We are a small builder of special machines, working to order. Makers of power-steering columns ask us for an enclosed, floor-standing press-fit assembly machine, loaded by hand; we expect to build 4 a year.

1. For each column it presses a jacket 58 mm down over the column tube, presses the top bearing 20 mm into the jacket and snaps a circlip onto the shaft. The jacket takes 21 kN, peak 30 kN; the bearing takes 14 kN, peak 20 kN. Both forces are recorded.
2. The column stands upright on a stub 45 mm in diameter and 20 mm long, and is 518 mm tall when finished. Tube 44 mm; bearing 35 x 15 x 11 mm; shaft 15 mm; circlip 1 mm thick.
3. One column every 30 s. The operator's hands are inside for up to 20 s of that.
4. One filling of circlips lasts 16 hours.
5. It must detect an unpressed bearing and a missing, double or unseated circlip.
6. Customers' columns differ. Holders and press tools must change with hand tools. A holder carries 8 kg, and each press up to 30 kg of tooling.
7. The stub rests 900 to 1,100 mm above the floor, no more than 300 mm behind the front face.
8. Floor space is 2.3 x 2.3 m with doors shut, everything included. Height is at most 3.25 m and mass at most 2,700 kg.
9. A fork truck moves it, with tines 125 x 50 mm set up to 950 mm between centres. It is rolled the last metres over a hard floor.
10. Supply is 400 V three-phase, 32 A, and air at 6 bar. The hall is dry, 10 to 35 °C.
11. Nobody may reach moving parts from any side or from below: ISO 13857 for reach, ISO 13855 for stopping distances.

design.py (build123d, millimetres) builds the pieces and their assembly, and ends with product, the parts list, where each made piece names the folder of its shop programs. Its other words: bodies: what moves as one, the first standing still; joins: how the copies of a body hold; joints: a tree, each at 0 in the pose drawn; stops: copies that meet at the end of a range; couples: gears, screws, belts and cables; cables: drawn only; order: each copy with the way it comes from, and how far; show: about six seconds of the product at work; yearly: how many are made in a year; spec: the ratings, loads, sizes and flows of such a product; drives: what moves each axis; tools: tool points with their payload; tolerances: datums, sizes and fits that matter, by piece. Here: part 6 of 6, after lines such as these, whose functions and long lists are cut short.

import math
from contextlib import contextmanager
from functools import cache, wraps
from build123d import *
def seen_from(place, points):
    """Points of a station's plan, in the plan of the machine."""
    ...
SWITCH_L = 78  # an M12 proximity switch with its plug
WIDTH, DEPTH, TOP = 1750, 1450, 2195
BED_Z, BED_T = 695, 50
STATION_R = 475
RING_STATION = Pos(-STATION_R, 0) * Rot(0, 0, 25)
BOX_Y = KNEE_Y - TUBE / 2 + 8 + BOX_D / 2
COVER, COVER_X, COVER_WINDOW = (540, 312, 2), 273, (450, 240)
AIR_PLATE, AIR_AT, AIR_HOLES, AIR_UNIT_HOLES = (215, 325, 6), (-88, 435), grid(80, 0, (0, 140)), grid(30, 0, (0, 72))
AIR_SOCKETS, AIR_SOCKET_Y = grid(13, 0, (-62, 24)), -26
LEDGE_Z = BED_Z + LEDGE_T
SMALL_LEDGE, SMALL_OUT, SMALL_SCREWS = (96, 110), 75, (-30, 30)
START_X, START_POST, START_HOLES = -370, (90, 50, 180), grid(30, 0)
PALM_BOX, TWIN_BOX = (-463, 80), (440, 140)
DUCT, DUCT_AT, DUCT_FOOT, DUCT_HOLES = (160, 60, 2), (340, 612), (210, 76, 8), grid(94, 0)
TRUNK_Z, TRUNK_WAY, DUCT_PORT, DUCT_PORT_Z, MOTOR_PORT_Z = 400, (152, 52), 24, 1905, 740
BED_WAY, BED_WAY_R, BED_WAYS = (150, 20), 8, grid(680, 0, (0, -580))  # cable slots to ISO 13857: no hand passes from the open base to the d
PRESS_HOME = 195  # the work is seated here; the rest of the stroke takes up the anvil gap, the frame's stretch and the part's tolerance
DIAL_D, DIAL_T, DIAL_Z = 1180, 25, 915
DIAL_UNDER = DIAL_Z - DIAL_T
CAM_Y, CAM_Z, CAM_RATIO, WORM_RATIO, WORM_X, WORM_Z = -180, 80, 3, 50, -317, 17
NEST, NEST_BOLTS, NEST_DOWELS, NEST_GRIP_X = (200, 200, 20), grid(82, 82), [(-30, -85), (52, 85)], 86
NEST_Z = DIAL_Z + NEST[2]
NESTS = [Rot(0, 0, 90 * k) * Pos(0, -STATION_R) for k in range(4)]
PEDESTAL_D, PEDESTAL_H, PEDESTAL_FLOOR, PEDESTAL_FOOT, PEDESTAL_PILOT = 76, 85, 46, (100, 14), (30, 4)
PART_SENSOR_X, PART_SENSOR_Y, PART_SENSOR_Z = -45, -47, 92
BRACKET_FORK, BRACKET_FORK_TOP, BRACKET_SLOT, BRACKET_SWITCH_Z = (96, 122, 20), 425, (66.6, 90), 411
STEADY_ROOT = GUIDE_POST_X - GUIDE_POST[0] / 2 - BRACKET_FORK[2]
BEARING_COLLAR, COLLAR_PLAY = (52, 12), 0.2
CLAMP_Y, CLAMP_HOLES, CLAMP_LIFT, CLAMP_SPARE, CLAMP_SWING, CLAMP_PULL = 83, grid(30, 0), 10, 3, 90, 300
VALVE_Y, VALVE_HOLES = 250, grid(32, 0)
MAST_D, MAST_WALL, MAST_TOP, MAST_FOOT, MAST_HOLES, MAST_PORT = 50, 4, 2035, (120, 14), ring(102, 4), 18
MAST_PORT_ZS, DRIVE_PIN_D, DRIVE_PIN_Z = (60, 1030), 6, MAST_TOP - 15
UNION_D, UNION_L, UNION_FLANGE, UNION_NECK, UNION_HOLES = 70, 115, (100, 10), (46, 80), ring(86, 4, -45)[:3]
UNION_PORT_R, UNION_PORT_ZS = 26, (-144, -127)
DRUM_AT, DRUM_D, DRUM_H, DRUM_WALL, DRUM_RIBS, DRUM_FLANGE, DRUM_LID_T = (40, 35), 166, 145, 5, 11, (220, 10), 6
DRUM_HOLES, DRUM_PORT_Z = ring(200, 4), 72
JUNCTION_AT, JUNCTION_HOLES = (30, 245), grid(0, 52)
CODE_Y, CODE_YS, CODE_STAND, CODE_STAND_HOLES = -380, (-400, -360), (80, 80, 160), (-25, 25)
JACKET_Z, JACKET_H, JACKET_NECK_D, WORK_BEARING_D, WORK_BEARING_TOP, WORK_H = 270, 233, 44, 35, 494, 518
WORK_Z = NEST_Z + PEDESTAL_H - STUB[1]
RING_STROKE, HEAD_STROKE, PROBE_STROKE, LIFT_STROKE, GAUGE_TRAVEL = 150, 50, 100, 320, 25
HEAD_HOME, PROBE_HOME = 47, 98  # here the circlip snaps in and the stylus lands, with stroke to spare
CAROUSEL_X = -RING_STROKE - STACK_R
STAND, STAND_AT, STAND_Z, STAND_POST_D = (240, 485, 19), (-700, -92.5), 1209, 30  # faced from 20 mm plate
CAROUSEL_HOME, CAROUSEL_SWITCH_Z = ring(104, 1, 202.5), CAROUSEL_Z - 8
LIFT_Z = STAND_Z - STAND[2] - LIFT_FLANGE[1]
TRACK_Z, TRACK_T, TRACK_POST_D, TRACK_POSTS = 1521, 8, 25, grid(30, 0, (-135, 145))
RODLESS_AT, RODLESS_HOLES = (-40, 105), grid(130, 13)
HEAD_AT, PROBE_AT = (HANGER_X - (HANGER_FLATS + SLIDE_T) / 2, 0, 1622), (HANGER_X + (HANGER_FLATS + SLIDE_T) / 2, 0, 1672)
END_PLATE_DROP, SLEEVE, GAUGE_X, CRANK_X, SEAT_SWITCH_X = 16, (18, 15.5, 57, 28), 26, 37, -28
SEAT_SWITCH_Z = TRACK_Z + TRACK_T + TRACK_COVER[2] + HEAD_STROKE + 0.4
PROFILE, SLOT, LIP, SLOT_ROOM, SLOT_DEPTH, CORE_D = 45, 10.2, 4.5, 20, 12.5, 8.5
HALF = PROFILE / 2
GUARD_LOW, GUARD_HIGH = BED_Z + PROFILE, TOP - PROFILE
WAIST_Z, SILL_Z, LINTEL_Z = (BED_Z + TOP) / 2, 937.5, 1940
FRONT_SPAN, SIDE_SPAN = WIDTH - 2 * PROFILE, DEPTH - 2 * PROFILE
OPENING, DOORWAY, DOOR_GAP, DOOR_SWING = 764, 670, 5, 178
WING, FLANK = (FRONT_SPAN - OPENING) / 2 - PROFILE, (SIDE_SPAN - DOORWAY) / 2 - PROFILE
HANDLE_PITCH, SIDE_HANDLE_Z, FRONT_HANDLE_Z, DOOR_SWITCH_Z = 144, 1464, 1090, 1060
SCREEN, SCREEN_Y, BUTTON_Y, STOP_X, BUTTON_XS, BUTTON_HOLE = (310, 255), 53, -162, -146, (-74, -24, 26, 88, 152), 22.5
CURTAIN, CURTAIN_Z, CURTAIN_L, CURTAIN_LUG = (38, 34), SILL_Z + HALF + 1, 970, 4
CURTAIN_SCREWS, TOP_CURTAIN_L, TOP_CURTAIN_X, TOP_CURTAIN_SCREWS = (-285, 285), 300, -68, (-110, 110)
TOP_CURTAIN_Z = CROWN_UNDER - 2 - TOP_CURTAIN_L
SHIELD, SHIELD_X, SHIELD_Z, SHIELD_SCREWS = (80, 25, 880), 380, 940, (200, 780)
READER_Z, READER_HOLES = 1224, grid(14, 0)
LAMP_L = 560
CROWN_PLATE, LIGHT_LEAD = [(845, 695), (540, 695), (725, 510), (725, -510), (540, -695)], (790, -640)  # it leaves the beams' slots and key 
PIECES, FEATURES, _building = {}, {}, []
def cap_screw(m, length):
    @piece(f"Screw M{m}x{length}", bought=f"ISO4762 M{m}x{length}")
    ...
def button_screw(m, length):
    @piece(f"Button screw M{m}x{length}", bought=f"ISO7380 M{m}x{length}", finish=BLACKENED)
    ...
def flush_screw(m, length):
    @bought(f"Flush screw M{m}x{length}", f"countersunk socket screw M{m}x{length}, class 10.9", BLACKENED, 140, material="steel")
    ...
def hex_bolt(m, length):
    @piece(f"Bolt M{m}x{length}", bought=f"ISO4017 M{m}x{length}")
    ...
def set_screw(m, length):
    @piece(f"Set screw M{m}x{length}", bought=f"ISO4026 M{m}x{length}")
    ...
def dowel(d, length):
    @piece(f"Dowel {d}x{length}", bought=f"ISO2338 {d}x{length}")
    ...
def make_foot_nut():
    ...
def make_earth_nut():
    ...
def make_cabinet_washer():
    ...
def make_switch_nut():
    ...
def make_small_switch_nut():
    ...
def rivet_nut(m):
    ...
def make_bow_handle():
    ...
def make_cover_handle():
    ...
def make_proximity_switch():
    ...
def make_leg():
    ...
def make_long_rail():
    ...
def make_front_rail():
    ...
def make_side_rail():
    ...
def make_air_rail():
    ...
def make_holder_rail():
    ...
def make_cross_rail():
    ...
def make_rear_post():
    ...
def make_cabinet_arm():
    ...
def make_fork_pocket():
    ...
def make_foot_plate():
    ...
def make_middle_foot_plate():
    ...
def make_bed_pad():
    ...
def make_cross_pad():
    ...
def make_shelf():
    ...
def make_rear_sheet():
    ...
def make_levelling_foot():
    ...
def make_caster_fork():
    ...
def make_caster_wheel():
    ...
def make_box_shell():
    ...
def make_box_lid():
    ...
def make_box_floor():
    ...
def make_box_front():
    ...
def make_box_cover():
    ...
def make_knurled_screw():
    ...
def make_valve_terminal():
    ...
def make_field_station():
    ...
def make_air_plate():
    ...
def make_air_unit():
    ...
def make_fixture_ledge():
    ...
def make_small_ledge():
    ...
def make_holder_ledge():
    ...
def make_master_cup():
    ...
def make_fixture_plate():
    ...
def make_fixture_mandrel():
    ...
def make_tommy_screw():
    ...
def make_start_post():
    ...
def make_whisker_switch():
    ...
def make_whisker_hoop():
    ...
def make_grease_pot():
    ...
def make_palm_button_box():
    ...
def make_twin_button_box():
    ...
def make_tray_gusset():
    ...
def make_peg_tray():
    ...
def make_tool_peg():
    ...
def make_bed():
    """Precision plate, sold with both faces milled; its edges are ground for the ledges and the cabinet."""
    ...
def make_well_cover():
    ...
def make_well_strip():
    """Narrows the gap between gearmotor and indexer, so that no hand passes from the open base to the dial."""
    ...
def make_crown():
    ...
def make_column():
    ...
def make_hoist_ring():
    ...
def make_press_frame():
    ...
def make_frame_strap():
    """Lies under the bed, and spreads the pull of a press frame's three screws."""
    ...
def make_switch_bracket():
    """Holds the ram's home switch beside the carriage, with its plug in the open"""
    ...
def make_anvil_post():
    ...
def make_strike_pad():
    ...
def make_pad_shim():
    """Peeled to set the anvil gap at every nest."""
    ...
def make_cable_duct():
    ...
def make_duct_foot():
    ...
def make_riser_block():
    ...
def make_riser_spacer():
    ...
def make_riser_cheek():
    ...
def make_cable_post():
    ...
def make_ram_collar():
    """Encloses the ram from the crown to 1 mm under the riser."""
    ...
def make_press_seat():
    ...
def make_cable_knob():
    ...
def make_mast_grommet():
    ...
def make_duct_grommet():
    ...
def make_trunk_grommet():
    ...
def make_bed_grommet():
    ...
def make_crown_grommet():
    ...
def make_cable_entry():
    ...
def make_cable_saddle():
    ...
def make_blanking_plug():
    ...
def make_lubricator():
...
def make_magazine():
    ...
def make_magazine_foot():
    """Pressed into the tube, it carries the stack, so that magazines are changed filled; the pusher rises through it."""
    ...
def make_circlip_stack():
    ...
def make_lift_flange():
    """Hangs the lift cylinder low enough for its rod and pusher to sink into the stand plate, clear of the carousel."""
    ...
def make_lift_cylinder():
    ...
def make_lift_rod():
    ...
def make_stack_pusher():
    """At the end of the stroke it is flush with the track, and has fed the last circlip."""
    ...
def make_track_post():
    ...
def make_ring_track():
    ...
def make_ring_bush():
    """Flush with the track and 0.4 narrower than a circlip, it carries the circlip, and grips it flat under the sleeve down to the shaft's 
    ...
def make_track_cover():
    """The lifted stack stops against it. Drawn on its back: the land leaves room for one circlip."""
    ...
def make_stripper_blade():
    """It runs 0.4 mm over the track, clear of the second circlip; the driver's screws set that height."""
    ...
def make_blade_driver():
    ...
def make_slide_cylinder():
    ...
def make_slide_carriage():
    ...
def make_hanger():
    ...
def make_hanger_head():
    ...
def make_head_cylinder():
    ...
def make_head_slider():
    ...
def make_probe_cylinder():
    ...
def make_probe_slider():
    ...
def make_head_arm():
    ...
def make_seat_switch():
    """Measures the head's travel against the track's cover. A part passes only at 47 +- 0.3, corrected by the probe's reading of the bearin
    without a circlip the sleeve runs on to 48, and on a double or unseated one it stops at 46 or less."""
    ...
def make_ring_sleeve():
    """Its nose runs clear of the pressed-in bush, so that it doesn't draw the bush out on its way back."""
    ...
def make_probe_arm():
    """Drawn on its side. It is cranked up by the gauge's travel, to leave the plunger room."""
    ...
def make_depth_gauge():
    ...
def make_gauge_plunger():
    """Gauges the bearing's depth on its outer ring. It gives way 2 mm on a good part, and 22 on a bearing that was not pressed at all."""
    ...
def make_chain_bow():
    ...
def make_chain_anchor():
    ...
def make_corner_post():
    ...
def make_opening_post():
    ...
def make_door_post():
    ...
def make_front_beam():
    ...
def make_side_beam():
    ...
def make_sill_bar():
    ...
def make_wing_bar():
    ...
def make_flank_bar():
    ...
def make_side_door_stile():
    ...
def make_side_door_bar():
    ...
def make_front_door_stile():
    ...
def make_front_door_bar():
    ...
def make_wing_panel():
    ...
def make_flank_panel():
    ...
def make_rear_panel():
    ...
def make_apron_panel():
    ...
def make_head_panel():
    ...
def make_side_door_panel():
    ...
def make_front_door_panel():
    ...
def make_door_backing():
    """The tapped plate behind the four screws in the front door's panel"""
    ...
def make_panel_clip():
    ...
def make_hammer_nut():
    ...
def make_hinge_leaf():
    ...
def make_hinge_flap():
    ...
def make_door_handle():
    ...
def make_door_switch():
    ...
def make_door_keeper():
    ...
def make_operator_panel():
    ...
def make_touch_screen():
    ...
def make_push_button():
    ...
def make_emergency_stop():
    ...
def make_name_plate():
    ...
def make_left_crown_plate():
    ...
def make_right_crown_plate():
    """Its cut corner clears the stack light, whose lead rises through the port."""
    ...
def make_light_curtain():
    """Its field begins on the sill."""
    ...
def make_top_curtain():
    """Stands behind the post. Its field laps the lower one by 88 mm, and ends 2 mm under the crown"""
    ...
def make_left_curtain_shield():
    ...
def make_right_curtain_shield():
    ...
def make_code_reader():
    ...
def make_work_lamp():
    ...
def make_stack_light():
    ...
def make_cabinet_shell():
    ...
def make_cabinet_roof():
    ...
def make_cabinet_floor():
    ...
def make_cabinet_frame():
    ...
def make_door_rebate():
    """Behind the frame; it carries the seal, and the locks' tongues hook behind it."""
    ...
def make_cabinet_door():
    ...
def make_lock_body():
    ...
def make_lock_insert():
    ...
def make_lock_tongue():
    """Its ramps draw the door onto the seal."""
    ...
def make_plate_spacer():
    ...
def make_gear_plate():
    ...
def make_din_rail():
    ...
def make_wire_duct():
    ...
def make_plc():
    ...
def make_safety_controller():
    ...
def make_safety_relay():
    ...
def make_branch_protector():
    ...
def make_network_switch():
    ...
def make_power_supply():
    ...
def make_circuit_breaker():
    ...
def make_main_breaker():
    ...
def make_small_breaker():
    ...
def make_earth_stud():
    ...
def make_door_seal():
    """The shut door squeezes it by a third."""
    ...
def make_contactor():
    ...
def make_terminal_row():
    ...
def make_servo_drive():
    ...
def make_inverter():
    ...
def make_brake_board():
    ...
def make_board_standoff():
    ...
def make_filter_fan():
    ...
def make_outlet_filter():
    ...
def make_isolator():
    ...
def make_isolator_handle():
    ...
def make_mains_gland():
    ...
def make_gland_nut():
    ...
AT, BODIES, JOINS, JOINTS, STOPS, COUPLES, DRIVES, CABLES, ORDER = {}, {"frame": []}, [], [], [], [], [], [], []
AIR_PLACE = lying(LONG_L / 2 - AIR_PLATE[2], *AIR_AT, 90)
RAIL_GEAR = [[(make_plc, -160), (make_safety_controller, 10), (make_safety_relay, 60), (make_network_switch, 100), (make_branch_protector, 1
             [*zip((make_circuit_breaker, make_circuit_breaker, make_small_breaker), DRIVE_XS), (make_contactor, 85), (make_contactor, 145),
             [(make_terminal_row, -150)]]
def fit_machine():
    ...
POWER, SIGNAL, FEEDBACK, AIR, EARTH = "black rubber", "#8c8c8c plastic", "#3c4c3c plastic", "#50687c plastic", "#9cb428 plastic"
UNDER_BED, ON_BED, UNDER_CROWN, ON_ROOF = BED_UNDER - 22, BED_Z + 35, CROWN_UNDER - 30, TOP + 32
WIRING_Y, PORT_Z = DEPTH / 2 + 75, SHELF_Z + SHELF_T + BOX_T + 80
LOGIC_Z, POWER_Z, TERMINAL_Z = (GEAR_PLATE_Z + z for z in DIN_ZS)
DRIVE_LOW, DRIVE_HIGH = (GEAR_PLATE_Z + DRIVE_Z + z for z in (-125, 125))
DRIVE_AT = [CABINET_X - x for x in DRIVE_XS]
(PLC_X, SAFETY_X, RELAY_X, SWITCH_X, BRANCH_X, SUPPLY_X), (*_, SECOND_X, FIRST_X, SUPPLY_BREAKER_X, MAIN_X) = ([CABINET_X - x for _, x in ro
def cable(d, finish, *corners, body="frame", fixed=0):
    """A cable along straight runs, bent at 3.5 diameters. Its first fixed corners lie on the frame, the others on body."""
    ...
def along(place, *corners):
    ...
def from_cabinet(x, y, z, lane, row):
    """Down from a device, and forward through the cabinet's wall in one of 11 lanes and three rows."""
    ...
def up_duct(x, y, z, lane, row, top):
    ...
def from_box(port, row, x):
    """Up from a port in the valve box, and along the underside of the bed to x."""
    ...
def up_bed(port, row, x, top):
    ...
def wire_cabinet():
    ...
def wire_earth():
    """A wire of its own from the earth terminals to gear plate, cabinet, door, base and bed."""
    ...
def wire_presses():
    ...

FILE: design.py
def wire_dial():
    outlet, (box_x, box_y), port_z = (845, AIR_AT[0] - 120, AIR_AT[1] + 35), JUNCTION_AT, TOP + DRUM_FLANGE[1] + DRUM_PORT_Z
    run = up_duct(DRIVE_AT[2], 880, DRIVE_LOW, 0, 1, MOTOR_PORT_Z)
    cable(9, POWER, *run, (DUCT_AT[0], 330, MOTOR_PORT_Z), (-450, 330, BED_Z + 8), (-450, 30, BED_Z + 8), (-450, 30, BED_Z + WORM_Z + 100), (WORM_X - 42, 30, BED_Z + WORM_Z + 100))
    for d, x, y, lane, out in ((5, BRANCH_X + 12, 870, -5, 30), (6, PLC_X + 10, 835, -1, 15), (5, RELAY_X, 860, 1, 0)):  # the nests' sensor supply, signals and coil supply
        cable(d, SIGNAL, *up_duct(x, y, LOGIC_Z - 30, lane, -1, ON_ROOF), (215 - out, box_y + out, ON_ROOF), (box_x + 38, box_y + out, ON_ROOF))
    riser = DUCT_AT[0] + 26, DUCT_AT[1] - 12
    cable(6, AIR, outlet, (845, -245, outlet[2]), (riser[0], -245, outlet[2]), (*riser, outlet[2]), (*riser, ON_ROOF), (230, box_y - 15, ON_ROOF), (box_x + 38, box_y - 15, ON_ROOF))
    cable(8, AIR, outlet, (845, -255, outlet[2]), (-150, -255, outlet[2]), (-150, -255, 570), (-150, BOX_Y, 570), (-150, BOX_Y, PORT_Z))
    for finish, side in ((SIGNAL, -1), (AIR, 1)):
        x = DRUM_AT[0] + 4 * side
        cable(6, finish, (x, box_y - 40, port_z), (x, 45, port_z), (x, 45, port_z + 55), (8 * side, 0, port_z + 55), (8 * side, 0, TOP + UNION_NECK[1]))
    (port, entry), valve, clamp = (MAST_FOOT[1] + z for z in MAST_PORT_ZS), VALVE_Y - 35, CLAMP_Y + 22.5
    for nest in NESTS:
        place = nest * Pos(0, 0, DIAL_Z)
        for finish, x, loop, z in zip((SIGNAL, AIR), (-2.5, 2.5), (STATION_R - 55, STATION_R - 65), (TOP + z - DIAL_Z for z in UNION_PORT_ZS)):
            plug = [(0, STATION_R - UNION_PORT_R, z), (0, loop, z), (x, loop, entry), (x, STATION_R - 8, entry)]
            cable(4, finish, *along(place, *plug, (x, STATION_R - 8, port), (x, VALVE_Y + 15, port), (x, VALVE_Y + 15, 50)), body="table")
        for finish, x, z in ((AIR, -8, 122), (AIR, 0, 140), (SIGNAL, 8, 131)):
            cable(4, finish, *along(place, (x, valve, 12), (x, clamp + 25, 12), (x, clamp + 25, z), (x, clamp, z)), body="table")
        level = NEST[2] + PART_SENSOR_Z
        cable(4, SIGNAL, *along(place, (-18, valve, 8), (-18, 150, 8), (-125, 150, 8), (-125, PART_SENSOR_Y, 8), (-125, PART_SENSOR_Y, level), (PART_SENSOR_X - 58, PART_SENSOR_Y, level)), body="table")
        x, level = STEADY_ROOT + BRACKET_FORK[2] / 2, NEST[2] + BRACKET_SWITCH_Z
        cable(4, SIGNAL, *along(place, (18, valve, 8), (18, 150, 8), (x, 150, 8), (x, 150, level), (x, BRACKET_SLOT[0] / 2 + 1 + SWITCH_L, level)), body="table")

def wire_field():
    """From the valve terminal and the field station to the cylinders, switches and controls."""
    ports = iter([(COVER_X + 28 * k + 14, row) for k in range(-6, 6) for row in (-1, 1)])
    for d, x, y, lane in ((8, BRANCH_X - 12, 870, -4), (6, SWITCH_X - 16, 835, -3), (6, RELAY_X, 850, -2)):  # sensor supply, fieldbus, actuator supply
        run = from_cabinet(x, y, LOGIC_Z - 30, lane, -1)[:-1]
        x, _, z = run[-1]
        cable(d, SIGNAL, *run, (x, -220, z), (x, -220, 570), (x, BOX_Y, 570), (x, BOX_Y, PORT_Z - 30))
    cable(6, SIGNAL, (COVER_X - 180, BOX_Y, PORT_Z - 45), (180 - COVER_X, BOX_Y, PORT_Z - 45))
    dump, pressure = (along(AIR_PLACE, *[(x, AIR_SOCKET_Y - down, AIR_PLATE[2] + z) for down in (20, 0)]) for x, z in AIR_SOCKETS)
    run = from_cabinet(RELAY_X, 840, LOGIC_Z - 30, 0, -1)[:-1]
    cable(5, SIGNAL, *run, (run[-1][0], -225, run[-1][2]), (dump[0][0], -225, dump[0][2]), *dump)
    cable(4, SIGNAL, *from_box(*next(ports), 620), (620, -235, UNDER_BED), (620, -235, 375), (845, -235, 375), *pressure)

    def reach(x, *end, d=4, finish=SIGNAL, port=None):
        cable(d, finish, *up_bed(*(port or next(ports)), x, end[0][2]), *end)

    lift, carousel, slide = seen_from(RING_STATION, [(-RING_STROKE, 0), (CAROUSEL_X, 0), (RODLESS_AT[0] - 128, RODLESS_AT[1])])
    head, probe = seen_from(RING_STATION, [HEAD_AT[:2], PROBE_AT[:2]])
    under = STAND_Z - STAND[2]
    cylinders = ((lift, ON_BED, LIFT_Z - LIFT_STROKE - 50), (slide, UNDER_CROWN, TRACK_Z + TRACK_T + 40), (head, UNDER_CROWN - 10, HEAD_AT[2] + 290), (probe, UNDER_CROWN - 10, PROBE_AT[2] + 290))
    far_cap, head_foot, probe_foot = along(RING_STATION, (RODLESS_AT[0] + 122, RODLESS_AT[1], TRACK_Z + TRACK_T + 40),
                                           (HEAD_AT[0] - 19, 30, HEAD_AT[2] + 108), (PROBE_AT[0] + 19, 30, PROBE_AT[2] + 108))
    returns = ([(lift[0], lift[1] + 30, LIFT_Z - 12), (lift[0], lift[1] + 11, LIFT_Z - 12)], [far_cap], [head_foot], [probe_foot])
    for k, (((x, y), level, z), back) in enumerate(zip(cylinders, returns)):
        detour, valve = [(-410, -200, level)] * (k == 3), 60 * k - 150 - COVER_X + 100 * (k == 3)
        reach(-745 + 14 * k, *detour, (x, y, level), (x, y, z), finish=AIR, port=(valve, -1))
        reach(-740 + 14 * k, *detour, *[(-620, 130, level)] * (k == 1), (*back[0][:2], level), *back, finish=AIR, port=(valve, 1))
        reach(-736 + 14 * k, *detour, (x + 5, y, level), (x + 5, y, z), d=3)
    reach(-685, (*carousel, ON_BED), (*carousel, under - 150), d=6)
    home = seen_from(RING_STATION * Pos(CAROUSEL_X, 0), CAROUSEL_HOME)[0]
    reach(-711, (*home, ON_BED), (*home, CAROUSEL_SWITCH_Z - SWITCH_L))
    inner, panel_x, panel_z = PROFILE - DEPTH / 2, (WING - FRONT_SPAN) / 2, (WAIST_Z + LINTEL_Z) / 2
    reach(-640, (-640, inner - 22, panel_z + SCREEN_Y), d=6)
    run = [(SWITCH_X + 16, 840, LOGIC_Z), *from_cabinet(SWITCH_X + 16, 895, LOGIC_Z, 3, -1)[:-1]]  # the touch panel's network lead
    (x, _, z), across, level, riser = run[-1], -180, UNDER_BED + 10, (-665, BED_WAYS[0][1])
    cable(6, SIGNAL, *run, (x, across, z), (x, across, level), (riser[0], across, level), (*riser, level), (*riser, panel_z + SCREEN_Y), (riser[0], inner - 22, panel_z + SCREEN_Y))
    reach(-735, (panel_x + STOP_X, inner + 30, panel_z + BUTTON_Y), (panel_x + STOP_X, inner - 27, panel_z + BUTTON_Y))
    for x in BUTTON_XS:
        for finish, y in ((SIGNAL, inner - 32), (POWER, inner - 42)):
            cable(2.5, finish, (panel_x + x, y, panel_z + BUTTON_Y + 11), (panel_x + 0.9 * x, y, panel_z + SCREEN_Y - SCREEN[1] / 2 + 10))
    reach(-630, (-440, inner + 60, DOOR_SWITCH_Z), (-440, inner + 25, DOOR_SWITCH_Z))
    reach(725, (775, -560, DOOR_SWITCH_Z), (775, -340, DOOR_SWITCH_Z), (FRONT_SPAN / 2 - 25, -340, DOOR_SWITCH_Z))
    reach(-675, (-745, -450, ON_BED), (-745, 340, ON_BED), (-745, 340, DOOR_SWITCH_Z), (25 - FRONT_SPAN / 2, 340, DOOR_SWITCH_Z))
    for s in (-1, 1):
        x = s * (OPENING / 2 - 19)
        reach(s * 655, (x, inner + 30, ON_BED), (x, inner + 30, CURTAIN_Z + 20), (x, inner - 5.5, CURTAIN_Z + 20))
        guest, y, z = s * (OPENING / 2 - TOP_CURTAIN_X - 19), inner + CURTAIN_LUG + CURTAIN[1] / 2, TOP_CURTAIN_Z - 40
        cable(4, SIGNAL, (x, inner - 5.5, z), (x, y, z), (guest, y, z), (guest, y, TOP_CURTAIN_Z))
    lamp_z = GUARD_HIGH - 27  # its lead passes over the top curtain, between crown and beam
    reach(690, (690, inner + 5, lamp_z), (690, inner + 5, TOP - HALF), (350, inner + 5, TOP - HALF), (350, inner + 5, lamp_z), (320, inner - HALF, lamp_z), (LAMP_L / 2, inner - HALF, lamp_z))
    reach(710, (*LIGHT_LEAD, UNDER_CROWN), (*LIGHT_LEAD, TOP + 10), (824, -674, TOP + 10))
    reach(640, (610, -380, BED_Z + CAM_Z), (212, -380, BED_Z + CAM_Z), (212, CAM_Y - 108, BED_Z + CAM_Z))
    shared = next(ports)
    for y in CODE_YS:
        reach(670, (600, y, ON_BED), (0, y, ON_BED), (0, y, DIAL_UNDER - 88), port=shared)
    for x, y, z in ((START_X, -DEPTH / 2 - SMALL_OUT, LEDGE_Z + START_POST[2]), (PALM_BOX[0], -760, 638), (TWIN_BOX[0] + 40, -760, 638)):
        cable(4, SIGNAL, *from_box(*next(ports), x), (x, y, UNDER_BED), (x, y, z))
    cable(3, SIGNAL, (SHIELD_X, -DEPTH / 2 - SHIELD[1], READER_Z), (SHIELD_X, -DEPTH / 2 - 10, READER_Z), (SHIELD_X, -DEPTH / 2 - 10, 705), (SHIELD_X, -DEPTH / 2 - 30, 705))
    seat_x, gauge_x = SEAT_SWITCH_X - HEAD_AT[0], GAUGE_X - PROBE_AT[0]
    for name, at, tail in (("ring head", HEAD_AT, [(seat_x, -92.5, -32), (seat_x, -92.5, 20), (seat_x, 0, 20), (seat_x, 0, SEAT_SWITCH_Z + 30 - HEAD_AT[2])]),
                           ("check probe", PROBE_AT, [(gauge_x, -92.5, -32), (gauge_x, -30, -32), (gauge_x, -30, 30), (gauge_x, -4, 30)])):
        way = [(-8, -75, 90), (-8, -120, 90), (-94, -120, 90), (-94, -120, 30), (-94, -92.5, 30), (-94, -92.5, 297), (-71, -92.5, 320), (-41, -92.5, 320), (-18, -92.5, 297), (-18, -92.5, -32)]
        cable(3, SIGNAL, *along(RING_STATION * Pos(*at), *way, *tail), body=name, fixed=5)


fit_machine()
for wire in (wire_cabinet, wire_earth, wire_presses, wire_dial, wire_field):
    wire()

if __name__ == "__main__":
    assembly = Compound(children=[
        *[place * make_leg() for place in AT["Leg"]],  # Leg
        *[place * make_foot_plate() for place in AT["Foot plate"]],  # Foot plate
        *[place * make_bed_pad() for place in AT["Bed pad"]],  # Bed pad
        *[place * make_side_rail() for place in AT["Side rail"]],  # Side rail
        *[place * make_long_rail() for place in AT["Long rail"]],  # Long rail
        *[place * make_front_rail() for place in AT["Front rail"]],  # Front rail
        *[place * make_shelf() for place in AT["Shelf"]],  # Shelf
        *[place * make_holder_rail() for place in AT["Holder rail"]],  # Holder rail
        *[place * make_air_rail() for place in AT["Air rail"]],  # Air rail
        *[place * make_rear_post() for place in AT["Rear post"]],  # Rear post
        *[place * make_cabinet_arm() for place in AT["Cabinet arm"]],  # Cabinet arm
        *[place * make_fork_pocket() for place in AT["Fork pocket"]],  # Fork pocket
        *[place * make_middle_foot_plate() for place in AT["Middle foot plate"]],  # Middle foot plate
        *[place * make_rear_sheet() for place in AT["Rear sheet"]],  # Rear sheet
        *[place * make_earth_stud() for place in AT["Earth stud"]],  # Earth stud
        *[place * make_cross_rail() for place in AT["Cross rail"]],  # Cross rail
        *[place * make_cross_pad() for place in AT["Cross pad"]],  # Cross pad
        *[place * make_tray_gusset() for place in AT["Tray gusset"]],  # Tray gusset
        *[place * rivet_nut(5)() for place in AT["Rivet nut M5"]],  # Rivet nut M5
        *[place * rivet_nut(8)() for place in AT["Rivet nut M8"]],  # Rivet nut M8
        *[place * make_trunk_grommet() for place in AT["Trunk grommet"]],  # Trunk grommet
        *[place * make_caster_fork() for place in AT["Caster fork"]],  # Caster fork
        *[place * make_caster_wheel() for place in AT["Caster wheel"]],  # Caster wheel
        *[place * cap_screw(8, 20)() for place in AT["Screw M8x20"]],  # Screw M8x20
        *[place * make_levelling_foot() for place in AT["Levelling foot"]],  # Levelling foot
        *[place * make_foot_nut() for place in AT["Foot nut"]],  # Foot nut
        *[place * make_air_plate() for place in AT["Air plate"]],  # Air plate
        *[place * cap_screw(8, 25)() for place in AT["Screw M8x25"]],  # Screw M8x25
        *[place * make_air_unit() for place in AT["Air unit"]],  # Air unit
        *[place * cap_screw(6, 10)() for place in AT["Screw M6x10"]],  # Screw M6x10
        *[place * make_bed() for place in AT["Bed"]],  # Bed
        *[place * cap_screw(12, 70)() for place in AT["Screw M12x70"]],  # Screw M12x70
        *[place * make_bed_grommet() for place in AT["Bed grommet"]],  # Bed grommet
        *[place * make_crown_grommet() for place in AT["Crown grommet"]],  # Crown grommet
        *[place * dowel(10, 40)() for place in AT["Dowel 10x40"]],  # Dowel 10x40
        *[place * make_globoidal_cam() for place in AT["Globoidal cam"]],  # Globoidal cam
        *[place * make_roller_turret() for place in AT["Roller turret"]],  # Roller turret
        *[place * make_indexer_housing() for place in AT["Indexer housing"]],  # Indexer housing
        *[place * make_turret_bearing() for place in AT["Turret bearing"]],  # Turret bearing
        *[place * make_turret_seal() for place in AT["Turret seal"]],  # Turret seal
        *[place * make_worm_case() for place in AT["Worm case"]],  # Worm case
        *[place * make_worm_wheel() for place in AT["Worm wheel"]],  # Worm wheel
        *[place * make_worm_shaft() for place in AT["Worm shaft"]],  # Worm shaft
        *[place * make_table_stator() for place in AT["Table stator"]],  # Table stator
        *[place * make_table_rotor() for place in AT["Table rotor"]],  # Table rotor
        *[place * hex_bolt(6, 20)() for place in AT["Bolt M6x20"]],  # Bolt M6x20
        *[place * cap_screw(10, 25)() for place in AT["Screw M10x25"]],  # Screw M10x25
        *[place * make_proximity_switch() for place in AT["Proximity switch"]],  # Proximity switch
        *[place * make_switch_nut() for place in AT["Switch nut"]],  # Switch nut
        *[place * cap_screw(12, 45)() for place in AT["Screw M12x45"]],  # Screw M12x45
        *[place * make_well_cover() for place in AT["Well cover"]],  # Well cover
        *[place * make_well_strip() for place in AT["Well strip"]],  # Well strip
        *[place * make_code_stand() for place in AT["Code stand"]],  # Code stand
        *[place * make_duct_foot() for place in AT["Duct foot"]],  # Duct foot
        *[place * make_cable_duct() for place in AT["Cable duct"]],  # Cable duct
        *[place * make_duct_grommet() for place in AT["Duct grommet"]],  # Duct grommet
        *[place * cap_screw(6, 20)() for place in AT["Screw M6x20"]],  # Screw M6x20
        *[place * cap_screw(8, 60)() for place in AT["Screw M8x60"]],  # Screw M8x60
        *[place * make_column() for place in AT["Column"]],  # Column
        *[place * dowel(10, 30)() for place in AT["Dowel 10x30"]],  # Dowel 10x30
        *[place * cap_screw(20, 80)() for place in AT["Screw M20x80"]],  # Screw M20x80
        *[place * make_anvil_post() for place in AT["Anvil post"]],  # Anvil post
        *[place * make_pad_shim() for place in AT["Pad shim"]],  # Pad shim
        *[place * make_strike_pad() for place in AT["Strike pad"]],  # Strike pad
        *[place * cap_screw(8, 16)() for place in AT["Screw M8x16"]],  # Screw M8x16
        *[place * cap_screw(16, 75)() for place in AT["Screw M16x75"]],  # Screw M16x75
        *[place * make_dial() for place in AT["Dial"]],  # Dial
        *[place * make_mast_foot() for place in AT["Mast foot"]],  # Mast foot
        *[place * make_mast() for place in AT["Mast"]],  # Mast
        *[place * dowel(6, 50)() for place in AT["Dowel 6x50"]],  # Dowel 6x50
        *[place * make_mast_grommet() for place in AT["Mast grommet"]],  # Mast grommet
        *[place * cap_screw(6, 25)() for place in AT["Screw M6x25"]],  # Screw M6x25
        *[place * make_nest_plate() for place in AT["Nest plate"]],  # Nest plate
        *[place * make_bow_handle() for place in AT["Bow handle"]],  # Bow handle
        *[place * cap_screw(5, 25)() for place in AT["Screw M5x25"]],  # Screw M5x25
        *[place * make_fork_rest() for place in AT["Fork rest"]],  # Fork rest
        *[place * make_part_sensor() for place in AT["Part sensor"]],  # Part sensor
        *[place * make_pedestal() for place in AT["Pedestal"]],  # Pedestal
        *[place * cap_screw(10, 65)() for place in AT["Screw M10x65"]],  # Screw M10x65
        *[place * dowel(6, 20)() for place in AT["Dowel 6x20"]],  # Dowel 6x20
        *[place * make_steady_fork() for place in AT["Steady fork"]],  # Steady fork
        *[place * make_bracket_fork() for place in AT["Bracket fork"]],  # Bracket fork
        *[place * make_guide_post() for place in AT["Guide post"]],  # Guide post
        *[place * cap_screw(6, 55)() for place in AT["Screw M6x55"]],  # Screw M6x55
        *[place * cap_screw(10, 30)() for place in AT["Screw M10x30"]],  # Screw M10x30
        *[place * make_gear_housing() for place in AT["Gear housing"]],  # Gear housing
        *[place * make_column_jacket() for place in AT["Column jacket"]],  # Column jacket
        *[place * make_tilt_bracket() for place in AT["Tilt bracket"]],  # Tilt bracket
        *[place * make_column_bearing() for place in AT["Column bearing"]],  # Column bearing
        *[place * make_bearing_collar() for place in AT["Bearing collar"]],  # Bearing collar
        *[place * make_clamp_body() for place in AT["Clamp body"]],  # Clamp body
        *[place * make_clamp_arm() for place in AT["Clamp arm"]],  # Clamp arm
        *[place * make_nest_valve() for place in AT["Nest valve"]],  # Nest valve
        *[place * make_partition() for place in AT["Partition"]],  # Partition
        *[place * make_partition_post() for place in AT["Partition post"]],  # Partition post
        *[place * cap_screw(6, 40)() for place in AT["Screw M6x40"]],  # Screw M6x40
        *[place * cap_screw(6, 45)() for place in AT["Screw M6x45"]],  # Screw M6x45
        *[place * cap_screw(10, 40)() for place in AT["Screw M10x40"]],  # Screw M10x40
        *[place * make_press_frame() for place in AT["Press frame"]],  # Press frame
        *[place * make_frame_strap() for place in AT["Frame strap"]],  # Frame strap
        *[place * cap_screw(16, 90)() for place in AT["Screw M16x90"]],  # Screw M16x90
        *[place * make_guide_rail() for place in AT["Guide rail"]],  # Guide rail
        *[place * make_stand_post() for place in AT["Stand post"]],  # Stand post
        *[place * make_post_washer() for place in AT["Post washer"]],  # Post washer
        *[place * cap_screw(10, 70)() for place in AT["Screw M10x70"]],  # Screw M10x70
        *[place * make_stand_plate() for place in AT["Stand plate"]],  # Stand plate
        *[place * make_lift_flange() for place in AT["Lift flange"]],  # Lift flange
        *[place * cap_screw(6, 30)() for place in AT["Screw M6x30"]],  # Screw M6x30
        *[place * make_lift_cylinder() for place in AT["Lift cylinder"]],  # Lift cylinder
        *[place * make_lift_rod() for place in AT["Lift rod"]],  # Lift rod
        *[place * make_stack_pusher() for place in AT["Stack pusher"]],  # Stack pusher
        *[place * make_carousel_motor() for place in AT["Carousel motor"]],  # Carousel motor
        *[place * make_carousel_flange() for place in AT["Carousel flange"]],  # Carousel flange
        *[place * cap_screw(5, 30)() for place in AT["Screw M5x30"]],  # Screw M5x30
        *[place * make_carousel() for place in AT["Carousel"]],  # Carousel
        *[place * cap_screw(6, 12)() for place in AT["Screw M6x12"]],  # Screw M6x12
        *[place * make_magazine_socket() for place in AT["Magazine socket"]],  # Magazine socket
        *[place * make_magazine_foot() for place in AT["Magazine foot"]],  # Magazine foot
        *[place * make_magazine() for place in AT["Magazine"]],  # Magazine
        *[place * set_screw(4, 5)() for place in AT["Set screw M4x5"]],  # Set screw M4x5
        *[place * make_circlip_stack() for place in AT["Circlip stack"]],  # Circlip stack
        *[place * make_track_post() for place in AT["Track post"]],  # Track post
        *[place * cap_screw(8, 30)() for place in AT["Screw M8x30"]],  # Screw M8x30
        *[place * make_ring_track() for place in AT["Ring track"]],  # Ring track
        *[place * make_ring_bush() for place in AT["Ring bush"]],  # Ring bush
        *[place * make_slide_cylinder() for place in AT["Slide cylinder"]],  # Slide cylinder
        *[place * make_slide_carriage() for place in AT["Slide carriage"]],  # Slide carriage
        *[place * cap_screw(5, 45)() for place in AT["Screw M5x45"]],  # Screw M5x45
        *[place * make_stripper_blade() for place in AT["Stripper blade"]],  # Stripper blade
        *[place * make_blade_driver() for place in AT["Blade driver"]],  # Blade driver
        *[place * cap_screw(4, 25)() for place in AT["Screw M4x25"]],  # Screw M4x25
        *[place * button_screw(4, 10)() for place in AT["Button screw M4x10"]],  # Button screw M4x10
        *[place * make_track_cover() for place in AT["Track cover"]],  # Track cover
        *[place * cap_screw(5, 12)() for place in AT["Screw M5x12"]],  # Screw M5x12
        *[place * make_box_floor() for place in AT["Box floor"]],  # Box floor
        *[place * make_box_shell() for place in AT["Box shell"]],  # Box shell
        *[place * make_box_lid() for place in AT["Box lid"]],  # Box lid
        *[place * make_box_front() for place in AT["Box front"]],  # Box front
        *[place * make_valve_terminal() for place in AT["Valve terminal"]],  # Valve terminal
        *[place * cap_screw(5, 20)() for place in AT["Screw M5x20"]],  # Screw M5x20
        *[place * make_box_cover() for place in AT["Box cover"]],  # Box cover
        *[place * make_cover_handle() for place in AT["Cover handle"]],  # Cover handle
        *[place * make_knurled_screw() for place in AT["Knurled screw"]],  # Knurled screw
        *[place * make_field_station() for place in AT["Field station"]],  # Field station
        *[place * make_switch_bracket() for place in AT["Switch bracket"]],  # Switch bracket
        *[place * make_tool_block() for place in AT["Tool block"]],  # Tool block
        *[place * dowel(8, 20)() for place in AT["Dowel 8x20"]],  # Dowel 8x20
        *[place * make_carriage_plate() for place in AT["Carriage plate"]],  # Carriage plate
        *[place * cap_screw(10, 35)() for place in AT["Screw M10x35"]],  # Screw M10x35
        *[place * make_runner_block() for place in AT["Runner block"]],  # Runner block
        *[place * make_jacket_punch() for place in AT["Jacket punch"]],  # Jacket punch
        *[place * set_screw(8, 16)() for place in AT["Set screw M8x16"]],  # Set screw M8x16
        *[place * make_long_push_rod() for place in AT["Long push rod"]],  # Long push rod
        *[place * make_coupling_ring() for place in AT["Coupling ring"]],  # Coupling ring
        *[place * make_bearing_punch() for place in AT["Bearing punch"]],  # Bearing punch
        *[place * make_short_push_rod() for place in AT["Short push rod"]],  # Short push rod
        *[place * make_crown() for place in AT["Crown"]],  # Crown
        *[place * make_ram_collar() for place in AT["Ram collar"]],  # Ram collar
        *[place * dowel(10, 80)() for place in AT["Dowel 10x80"]],  # Dowel 10x80
        *[place * make_riser_spacer() for place in AT["Riser spacer"]],  # Riser spacer
        *[place * make_riser_block() for place in AT["Riser block"]],  # Riser block
        *[place * cap_screw(16, 120)() for place in AT["Screw M16x120"]],  # Screw M16x120
        *[place * make_hanger() for place in AT["Hanger"]],  # Hanger
        *[place * make_hanger_head() for place in AT["Hanger head"]],  # Hanger head
        *[place * make_head_cylinder() for place in AT["Head cylinder"]],  # Head cylinder
        *[place * make_head_slider() for place in AT["Head slider"]],  # Head slider
        *[place * cap_screw(8, 55)() for place in AT["Screw M8x55"]],  # Screw M8x55
        *[place * make_chain_anchor() for place in AT["Chain anchor"]],  # Chain anchor
        *[place * make_chain_bow() for place in AT["Chain bow"]],  # Chain bow
        *[place * button_screw(4, 8)() for place in AT["Button screw M4x8"]],  # Button screw M4x8
        *[place * cap_screw(4, 12)() for place in AT["Screw M4x12"]],  # Screw M4x12
        *[place * make_head_arm() for place in AT["Head arm"]],  # Head arm
        *[place * make_ring_sleeve() for place in AT["Ring sleeve"]],  # Ring sleeve
        *[place * cap_screw(6, 16)() for place in AT["Screw M6x16"]],  # Screw M6x16
        *[place * make_seat_switch() for place in AT["Seat switch"]],  # Seat switch
        *[place * make_small_switch_nut() for place in AT["Small switch nut"]],  # Small switch nut
        *[place * make_probe_cylinder() for place in AT["Probe cylinder"]],  # Probe cylinder
        *[place * make_probe_slider() for place in AT["Probe slider"]],  # Probe slider
        *[place * make_probe_arm() for place in AT["Probe arm"]],  # Probe arm
        *[place * make_depth_gauge() for place in AT["Depth gauge"]],  # Depth gauge
        *[place * make_gauge_plunger() for place in AT["Gauge plunger"]],  # Gauge plunger
        *[place * make_hoist_ring() for place in AT["Hoist ring"]],  # Hoist ring
        *[place * flush_screw(16, 80)() for place in AT["Flush screw M16x80"]],  # Flush screw M16x80
        *[place * make_riser_cheek() for place in AT["Riser cheek"]],  # Riser cheek
        *[place * make_press_seat() for place in AT["Press seat"]],  # Press seat
        *[place * make_press_barrel() for place in AT["Press barrel"]],  # Press barrel
        *[place * make_ram_bush() for place in AT["Ram bush"]],  # Ram bush
        *[place * make_ram_wiper() for place in AT["Ram wiper"]],  # Ram wiper
        *[place * make_ball_screw() for place in AT["Ball screw"]],  # Ball screw
        *[place * make_ball_nut() for place in AT["Ball nut"]],  # Ball nut
        *[place * make_lower_buffer() for place in AT["Lower buffer"]],  # Lower buffer
        *[place * make_stop_washer() for place in AT["Stop washer"]],  # Stop washer
        *[place * cap_screw(12, 30)() for place in AT["Screw M12x30"]],  # Screw M12x30
        *[place * make_ram() for place in AT["Ram"]],  # Ram
        *[place * set_screw(4, 3)() for place in AT["Set screw M4x3"]],  # Set screw M4x3
        *[place * set_screw(6, 16)() for place in AT["Set screw M6x16"]],  # Set screw M6x16
        *[place * make_ram_key() for place in AT["Ram key"]],  # Ram key
        *[place * make_upper_buffer() for place in AT["Upper buffer"]],  # Upper buffer
        *[place * make_spring_seat() for place in AT["Spring seat"]],  # Spring seat
        *[place * make_grease_fitting() for place in AT["Grease fitting"]],  # Grease fitting
        *[place * make_preload_spring() for place in AT["Preload spring"]],  # Preload spring
        *[place * make_thrust_outer_rings() for place in AT["Thrust outer rings"]],  # Thrust outer rings
        *[place * make_thrust_inner_rings() for place in AT["Thrust inner rings"]],  # Thrust inner rings
        *[place * make_locknut() for place in AT["Locknut"]],  # Locknut
        *[place * make_load_cell() for place in AT["Load cell"]],  # Load cell
        *[place * make_belt_housing() for place in AT["Belt housing"]],  # Belt housing
        *[place * cap_screw(8, 45)() for place in AT["Screw M8x45"]],  # Screw M8x45
        *[place * make_load_cell_socket() for place in AT["Load cell socket"]],  # Load cell socket
        *[place * make_gearbox_case() for place in AT["Gearbox case"]],  # Gearbox case
        *[place * make_planet_carrier() for place in AT["Planet carrier"]],  # Planet carrier
        *[place * make_sun_pinion() for place in AT["Sun pinion"]],  # Sun pinion
        *[place * make_servo_stator() for place in AT["Servo stator"]],  # Servo stator
        *[place * make_servo_rotor() for place in AT["Servo rotor"]],  # Servo rotor
        *[place * make_servo_brake() for place in AT["Servo brake"]],  # Servo brake
        *[place * make_servo_encoder() for place in AT["Servo encoder"]],  # Servo encoder
        *[place * cap_screw(5, 16)() for place in AT["Screw M5x16"]],  # Screw M5x16
        *[place * make_motor_plate() for place in AT["Motor plate"]],  # Motor plate
        *[place * set_screw(6, 30)() for place in AT["Set screw M6x30"]],  # Set screw M6x30
        *[place * make_screw_key() for place in AT["Screw key"]],  # Screw key
        *[place * make_gearbox_key() for place in AT["Gearbox key"]],  # Gearbox key
        *[place * make_screw_pulley() for place in AT["Screw pulley"]],  # Screw pulley
        *[place * make_motor_pulley() for place in AT["Motor pulley"]],  # Motor pulley
        *[place * make_timing_belt() for place in AT["Timing belt"]],  # Timing belt
        *[place * make_end_washer() for place in AT["End washer"]],  # End washer
        *[place * make_belt_lid() for place in AT["Belt lid"]],  # Belt lid
        *[place * button_screw(4, 16)() for place in AT["Button screw M4x16"]],  # Button screw M4x16
        *[place * cap_screw(8, 40)() for place in AT["Screw M8x40"]],  # Screw M8x40
        *[place * cap_screw(8, 50)() for place in AT["Screw M8x50"]],  # Screw M8x50
        *[place * make_cable_post() for place in AT["Cable post"]],  # Cable post
        *[place * rivet_nut(6)() for place in AT["Rivet nut M6"]],  # Rivet nut M6
        *[place * make_cable_knob() for place in AT["Cable knob"]],  # Cable knob
        *[place * make_lubricator() for place in AT["Lubricator"]],  # Lubricator
        *[place * make_blanking_plug() for place in AT["Blanking plug"]],  # Blanking plug
        *[place * make_cable_saddle() for place in AT["Cable saddle"]],  # Cable saddle
        *[place * make_drum_flange() for place in AT["Drum flange"]],  # Drum flange
        *[place * make_drum() for place in AT["Drum"]],  # Drum
        *[place * make_drum_lid() for place in AT["Drum lid"]],  # Drum lid
        *[place * make_breather() for place in AT["Breather"]],  # Breather
        *[place * make_feed_through_stator() for place in AT["Feed-through stator"]],  # Feed-through stator
        *[place * make_feed_through_rotor() for place in AT["Feed-through rotor"]],  # Feed-through rotor
        *[place * make_junction_box() for place in AT["Junction box"]],  # Junction box
        *[place * make_front_beam() for place in AT["Front beam"]],  # Front beam
        *[place * make_opening_post() for place in AT["Opening post"]],  # Opening post
        *[place * button_screw(10, 25)() for place in AT["Button screw M10x25"]],  # Button screw M10x25
        *[place * make_wing_bar() for place in AT["Wing bar"]],  # Wing bar
        *[place * make_sill_bar() for place in AT["Sill bar"]],  # Sill bar
        *[place * make_hammer_nut() for place in AT["Hammer nut"]],  # Hammer nut
        *[place * make_light_curtain() for place in AT["Light curtain"]],  # Light curtain
        *[place * button_screw(6, 16)() for place in AT["Button screw M6x16"]],  # Button screw M6x16
        *[place * make_top_curtain() for place in AT["Top curtain"]],  # Top curtain

        *[place * make_side_beam() for place in AT["Side beam"]],  # Side beam
        *[place * make_door_post() for place in AT["Door post"]],  # Door post
        *[place * make_flank_bar() for place in AT["Flank bar"]],  # Flank bar
        *[place * make_corner_post() for place in AT["Corner post"]],  # Corner post
        *[place * make_operator_panel() for place in AT["Operator panel"]],  # Operator panel
        *[place * make_touch_screen() for place in AT["Touch screen"]],  # Touch screen
        *[place * make_emergency_stop() for place in AT["Emergency stop"]],  # Emergency stop
        *[place * make_push_button() for place in AT["Push button"]],  # Push button
        *[place * button_screw(6, 12)() for place in AT["Button screw M6x12"]],  # Button screw M6x12
        *[place * make_door_switch() for place in AT["Door switch"]],  # Door switch
        *[place * make_front_door_stile() for place in AT["Front door stile"]],  # Front door stile
        *[place * make_front_door_bar() for place in AT["Front door bar"]],  # Front door bar
        *[place * make_panel_clip() for place in AT["Panel clip"]],  # Panel clip
        *[place * make_front_door_panel() for place in AT["Front door panel"]],  # Front door panel
        *[place * make_door_backing() for place in AT["Door backing"]],  # Door backing
        *[place * button_screw(5, 12)() for place in AT["Button screw M5x12"]],  # Button screw M5x12
        *[place * make_door_handle() for place in AT["Door handle"]],  # Door handle
        *[place * make_door_keeper() for place in AT["Door keeper"]],  # Door keeper
        *[place * make_hinge_leaf() for place in AT["Hinge leaf"]],  # Hinge leaf
        *[place * make_hinge_flap() for place in AT["Hinge flap"]],  # Hinge flap
        *[place * make_side_door_stile() for place in AT["Side door stile"]],  # Side door stile
        *[place * make_side_door_bar() for place in AT["Side door bar"]],  # Side door bar
        *[place * make_side_door_panel() for place in AT["Side door panel"]],  # Side door panel
        *[place * make_wing_panel() for place in AT["Wing panel"]],  # Wing panel
        *[place * make_apron_panel() for place in AT["Apron panel"]],  # Apron panel
        *[place * make_flank_panel() for place in AT["Flank panel"]],  # Flank panel
        *[place * make_rear_panel() for place in AT["Rear panel"]],  # Rear panel
        *[place * make_head_panel() for place in AT["Head panel"]],  # Head panel
        *[place * make_name_plate() for place in AT["Name plate"]],  # Name plate
        *[place * make_left_crown_plate() for place in AT["Left crown plate"]],  # Left crown plate
        *[place * make_right_crown_plate() for place in AT["Right crown plate"]],  # Right crown plate
        *[place * make_work_lamp() for place in AT["Work lamp"]],  # Work lamp
        *[place * make_left_curtain_shield() for place in AT["Left curtain shield"]],  # Left curtain shield
        *[place * make_right_curtain_shield() for place in AT["Right curtain shield"]],  # Right curtain shield
        *[place * rivet_nut(4)() for place in AT["Rivet nut M4"]],  # Rivet nut M4
        *[place * make_code_reader() for place in AT["Code reader"]],  # Code reader
        *[place * cap_screw(4, 45)() for place in AT["Screw M4x45"]],  # Screw M4x45
        *[place * make_stack_light() for place in AT["Stack light"]],  # Stack light
        *[place * make_fixture_ledge() for place in AT["Fixture ledge"]],  # Fixture ledge
        *[place * make_fixture_plate() for place in AT["Fixture plate"]],  # Fixture plate
        *[place * make_fixture_mandrel() for place in AT["Fixture mandrel"]],  # Fixture mandrel
        *[place * make_tommy_screw() for place in AT["Tommy screw"]],  # Tommy screw
        *[place * make_bracket_pigtail() for place in AT["Bracket pigtail"]],  # Bracket pigtail
        *[place * make_palm_button_box() for place in AT["Palm button box"]],  # Palm button box
        *[place * make_twin_button_box() for place in AT["Twin button box"]],  # Twin button box
        *[place * make_small_ledge() for place in AT["Small ledge"]],  # Small ledge
        *[place * make_start_post() for place in AT["Start post"]],  # Start post
        *[place * make_whisker_switch() for place in AT["Whisker switch"]],  # Whisker switch
        *[place * make_whisker_hoop() for place in AT["Whisker hoop"]],  # Whisker hoop
        *[place * make_grease_pot() for place in AT["Grease pot"]],  # Grease pot
        *[place * make_peg_tray() for place in AT["Peg tray"]],  # Peg tray
        *[place * make_tool_peg() for place in AT["Tool peg"]],  # Tool peg
        *[place * make_holder_ledge() for place in AT["Holder ledge"]],  # Holder ledge
        *[place * make_master_cup() for place in AT["Master cup"]],  # Master cup
        *[place * make_cabinet_floor() for place in AT["Cabinet floor"]],  # Cabinet floor
        *[place * make_cabinet_shell() for place in AT["Cabinet shell"]],  # Cabinet shell
        *[place * make_cabinet_roof() for place in AT["Cabinet roof"]],  # Cabinet roof
        *[place * make_plate_spacer() for place in AT["Plate spacer"]],  # Plate spacer
        *[place * make_door_rebate() for place in AT["Door rebate"]],  # Door rebate
        *[place * make_cabinet_frame() for place in AT["Cabinet frame"]],  # Cabinet frame
        *[place * make_cable_entry() for place in AT["Cable entry"]],  # Cable entry
        *[place * make_cabinet_washer() for place in AT["Cabinet washer"]],  # Cabinet washer
        *[place * make_mains_gland() for place in AT["Mains gland"]],  # Mains gland
        *[place * make_gland_nut() for place in AT["Gland nut"]],  # Gland nut
        *[place * make_isolator_handle() for place in AT["Isolator handle"]],  # Isolator handle
        *[place * make_isolator() for place in AT["Isolator"]],  # Isolator
        *[place * make_gear_plate() for place in AT["Gear plate"]],  # Gear plate
        *[place * make_wire_duct() for place in AT["Wire duct"]],  # Wire duct
        *[place * make_din_rail() for place in AT["DIN rail"]],  # DIN rail
        *[place * make_plc() for place in AT["PLC"]],  # PLC
        *[place * make_safety_controller() for place in AT["Safety controller"]],  # Safety controller
        *[place * make_safety_relay() for place in AT["Safety relay"]],  # Safety relay
        *[place * make_network_switch() for place in AT["Network switch"]],  # Network switch
        *[place * make_branch_protector() for place in AT["Branch protector"]],  # Branch protector
        *[place * make_power_supply() for place in AT["Power supply"]],  # Power supply
        *[place * make_circuit_breaker() for place in AT["Circuit breaker"]],  # Circuit breaker
        *[place * make_small_breaker() for place in AT["Small breaker"]],  # Small breaker
        *[place * make_contactor() for place in AT["Contactor"]],  # Contactor
        *[place * make_main_breaker() for place in AT["Main breaker"]],  # Main breaker
        *[place * make_terminal_row() for place in AT["Terminal row"]],  # Terminal row
        *[place * make_servo_drive() for place in AT["Servo drive"]],  # Servo drive
        *[place * make_inverter() for place in AT["Inverter"]],  # Inverter
        *[place * make_board_standoff() for place in AT["Board standoff"]],  # Board standoff
        *[place * make_brake_board() for place in AT["Brake board"]],  # Brake board
        *[place * cap_screw(3, 6)() for place in AT["Screw M3x6"]],  # Screw M3x6
        *[place * make_earth_nut() for place in AT["Earth nut"]],  # Earth nut
        *[place * make_door_seal() for place in AT["Door seal"]],  # Door seal
        *[place * make_cabinet_door() for place in AT["Cabinet door"]],  # Cabinet door
        *[place * make_lock_body() for place in AT["Lock body"]],  # Lock body
        *[place * make_lock_insert() for place in AT["Lock insert"]],  # Lock insert
        *[place * button_screw(6, 20)() for place in AT["Button screw M6x20"]],  # Button screw M6x20
        *[place * make_lock_tongue() for place in AT["Lock tongue"]],  # Lock tongue
        *[place * make_filter_fan() for place in AT["Filter fan"]],  # Filter fan
        *[place * make_outlet_filter() for place in AT["Outlet filter"]],  # Outlet filter
    ])

product = {
    "name": "Four-station press-fit and circlip assembly cell",
    "yearly": 4,
    "pieces": PIECES,
    "bodies": BODIES,
    "joins": JOINS,
    "joints": JOINTS,  # presses and ring head have their whole stroke; a workpiece stops them 3 to 5 mm before its end, and pushes the probe's stylus in
    "stops": STOPS,
    "couples": COUPLES,
    "drives": DRIVES,
    "tools": [{"on": "Jacket punch-1", "at": [STATION_R, 0, WORK_Z + JACKET_Z + JACKET_H + BEARING_COLLAR[1] + PRESS_HOME], "payload_kg": 30},
              {"on": "Bearing punch-1", "at": [0, STATION_R, WORK_Z + WORK_BEARING_TOP + PRESS_HOME], "payload_kg": 30},
              {"on": "Pedestal-1", "at": [0, -STATION_R, NEST_Z + PEDESTAL_H], "payload_kg": 8}],

    # 400 V 3~ 32 A: gland, straight to the shrouded isolator, C32 breaker, two safety contactors in series, then C16 for each servo drive and C6 for the inverter.
    #   Earth, 6 mm2, from the terminal row: gear plate, cabinet, door, base and bed each on a stud or screw of its own; the motors through their cables.
    #   Servo drives 1 and 2 (24 A peak; the 1.5 kW motors draw 18): each a 4 x 2.5 mm2 motor cable, an encoder cable, a load cell lead and a ram switch lead, up the duct.
    #   Inverter (0.75 kW): a 7 x 1 mm2 cable to the table motor and its brake.
    # 24 V 20 A (11 A drawn), from the power supply behind its own C6 breaker, through the ten channels of the branch protector:
    #   2 A PLC and network switch; 2 A safety controller and contactor coils; 1 A fan; 4 A the three drives' logic, which so stays alive in every stop.
    #   2 A brake board, through the contactors: a release line from each servo drive, a 2 x 0.75 mm2 lead to each press brake.
    #   6 A field station's sensors (1.5 mm2): touch panel with its buttons, cylinder, cam, code, carousel home, whisker and pressure switches, seat sensor
    #     and gauge (analogue), lamps, reader. Its safe inputs: both stop buttons, three door switches, the light curtain with its top pair, both two-hand buttons.
    #   2 A dial's sensors: junction box, slip ring, mast, four nest nodes with their clamp switches, part sensors and bracket switches.
    #   Through the safety relay: 4 A field station's actuators (valve coils, 3 A carousel stepper); 1 A nest valve coils, by the slip ring; 1 A dump valve.
    # Network: a lead from the switch to each of PLC, safety controller, three drives, field station and touch panel. Each nest node has a port of the PLC's IO-Link master.
    # Light curtain: the three drives brake, take their torque off and close their brakes, and the relay cuts the stepper and all valve coils, so that the
    #   5/3 valves centre and hold every cylinder and clamp. That stops all twelve axes; the contactors stay in. The whisker switch ends the loading.
    # Stop button or door: the same, and then both contactors drop and the dump valve vents the air. Reset is on the panel.
    # The dial's rim is only 112 mm behind the curtain, too near for it to stop in time. So it turns only while both two-hand buttons, 875 mm apart, are held.
    # Air, 6 bar: air unit with its dump valve, valve terminal, a hose to each end of four cylinders; and through the rotary union to the nest valves.
    # Grease: a hose from the dispenser to press 1; press 2 by gun. Hoses stand among the cables, and a many-cored cable is one line
    "cables": CABLES,
    "order": ORDER,
    # Pieces that share two dowels are aligned and screwed together, and then reamed through both. At a guided cylinder, the dowel holes are transferred from the unit's own.
    "tolerances": {"together": [["Bed", "Press frame"], ["Crown", "Press frame"], ["Crown", "Hanger head"], ["Crown", "Press seat"], ["Crown", "Riser spacer"],
                                ["Crown", "Riser block"], ["Riser spacer", "Riser block"], ["Dial", "Nest plate"], ["Nest plate", "Guide post"], ["Guide post", "Bracket fork"],
                                ["Guide post", "Steady fork"], ["Bracket fork", "Steady fork"], ["Carriage plate", "Tool block"], ["Fixture ledge", "Fixture plate"]]},
    "show": [{"move": {"table": 90}, "seconds": 1.5},
             {"move": {"press 1": PRESS_HOME - 30, "press 2": PRESS_HOME - 30, "stack lift": LIFT_STROKE}, "seconds": 1.2},
             {"move": {"press 1": PRESS_HOME, "press 2": PRESS_HOME, "ring slide": RING_STROKE}, "seconds": 1},
             {"move": {"ring head": HEAD_HOME}, "seconds": 0.4},
             {"move": {"ring head": 0, "press 1": 0, "press 2": 0, "stack lift": 0}, "seconds": 1.4},
             {"move": {"ring slide": 0, "magazine change": 45, "clamp 4": CLAMP_SWING}, "seconds": 0.8},
             {"move": {"check probe": PROBE_HOME}, "seconds": 0.7},
             {"move": {"check probe": PROBE_STROKE, "stylus": PROBE_STROKE - PROBE_HOME}, "seconds": 0.2},
             {"move": {"check probe": 0, "stylus": 0, "clamp 4": 0}, "seconds": 0.7}],
    "spec": {"grams": 2400000, "size": [None, None, 2920], "volts": 400, "watts": 7600,
             "loads": [{"joint": "press 1", "newtons": 30000}, {"joint": "press 2", "newtons": 20000}]},
}
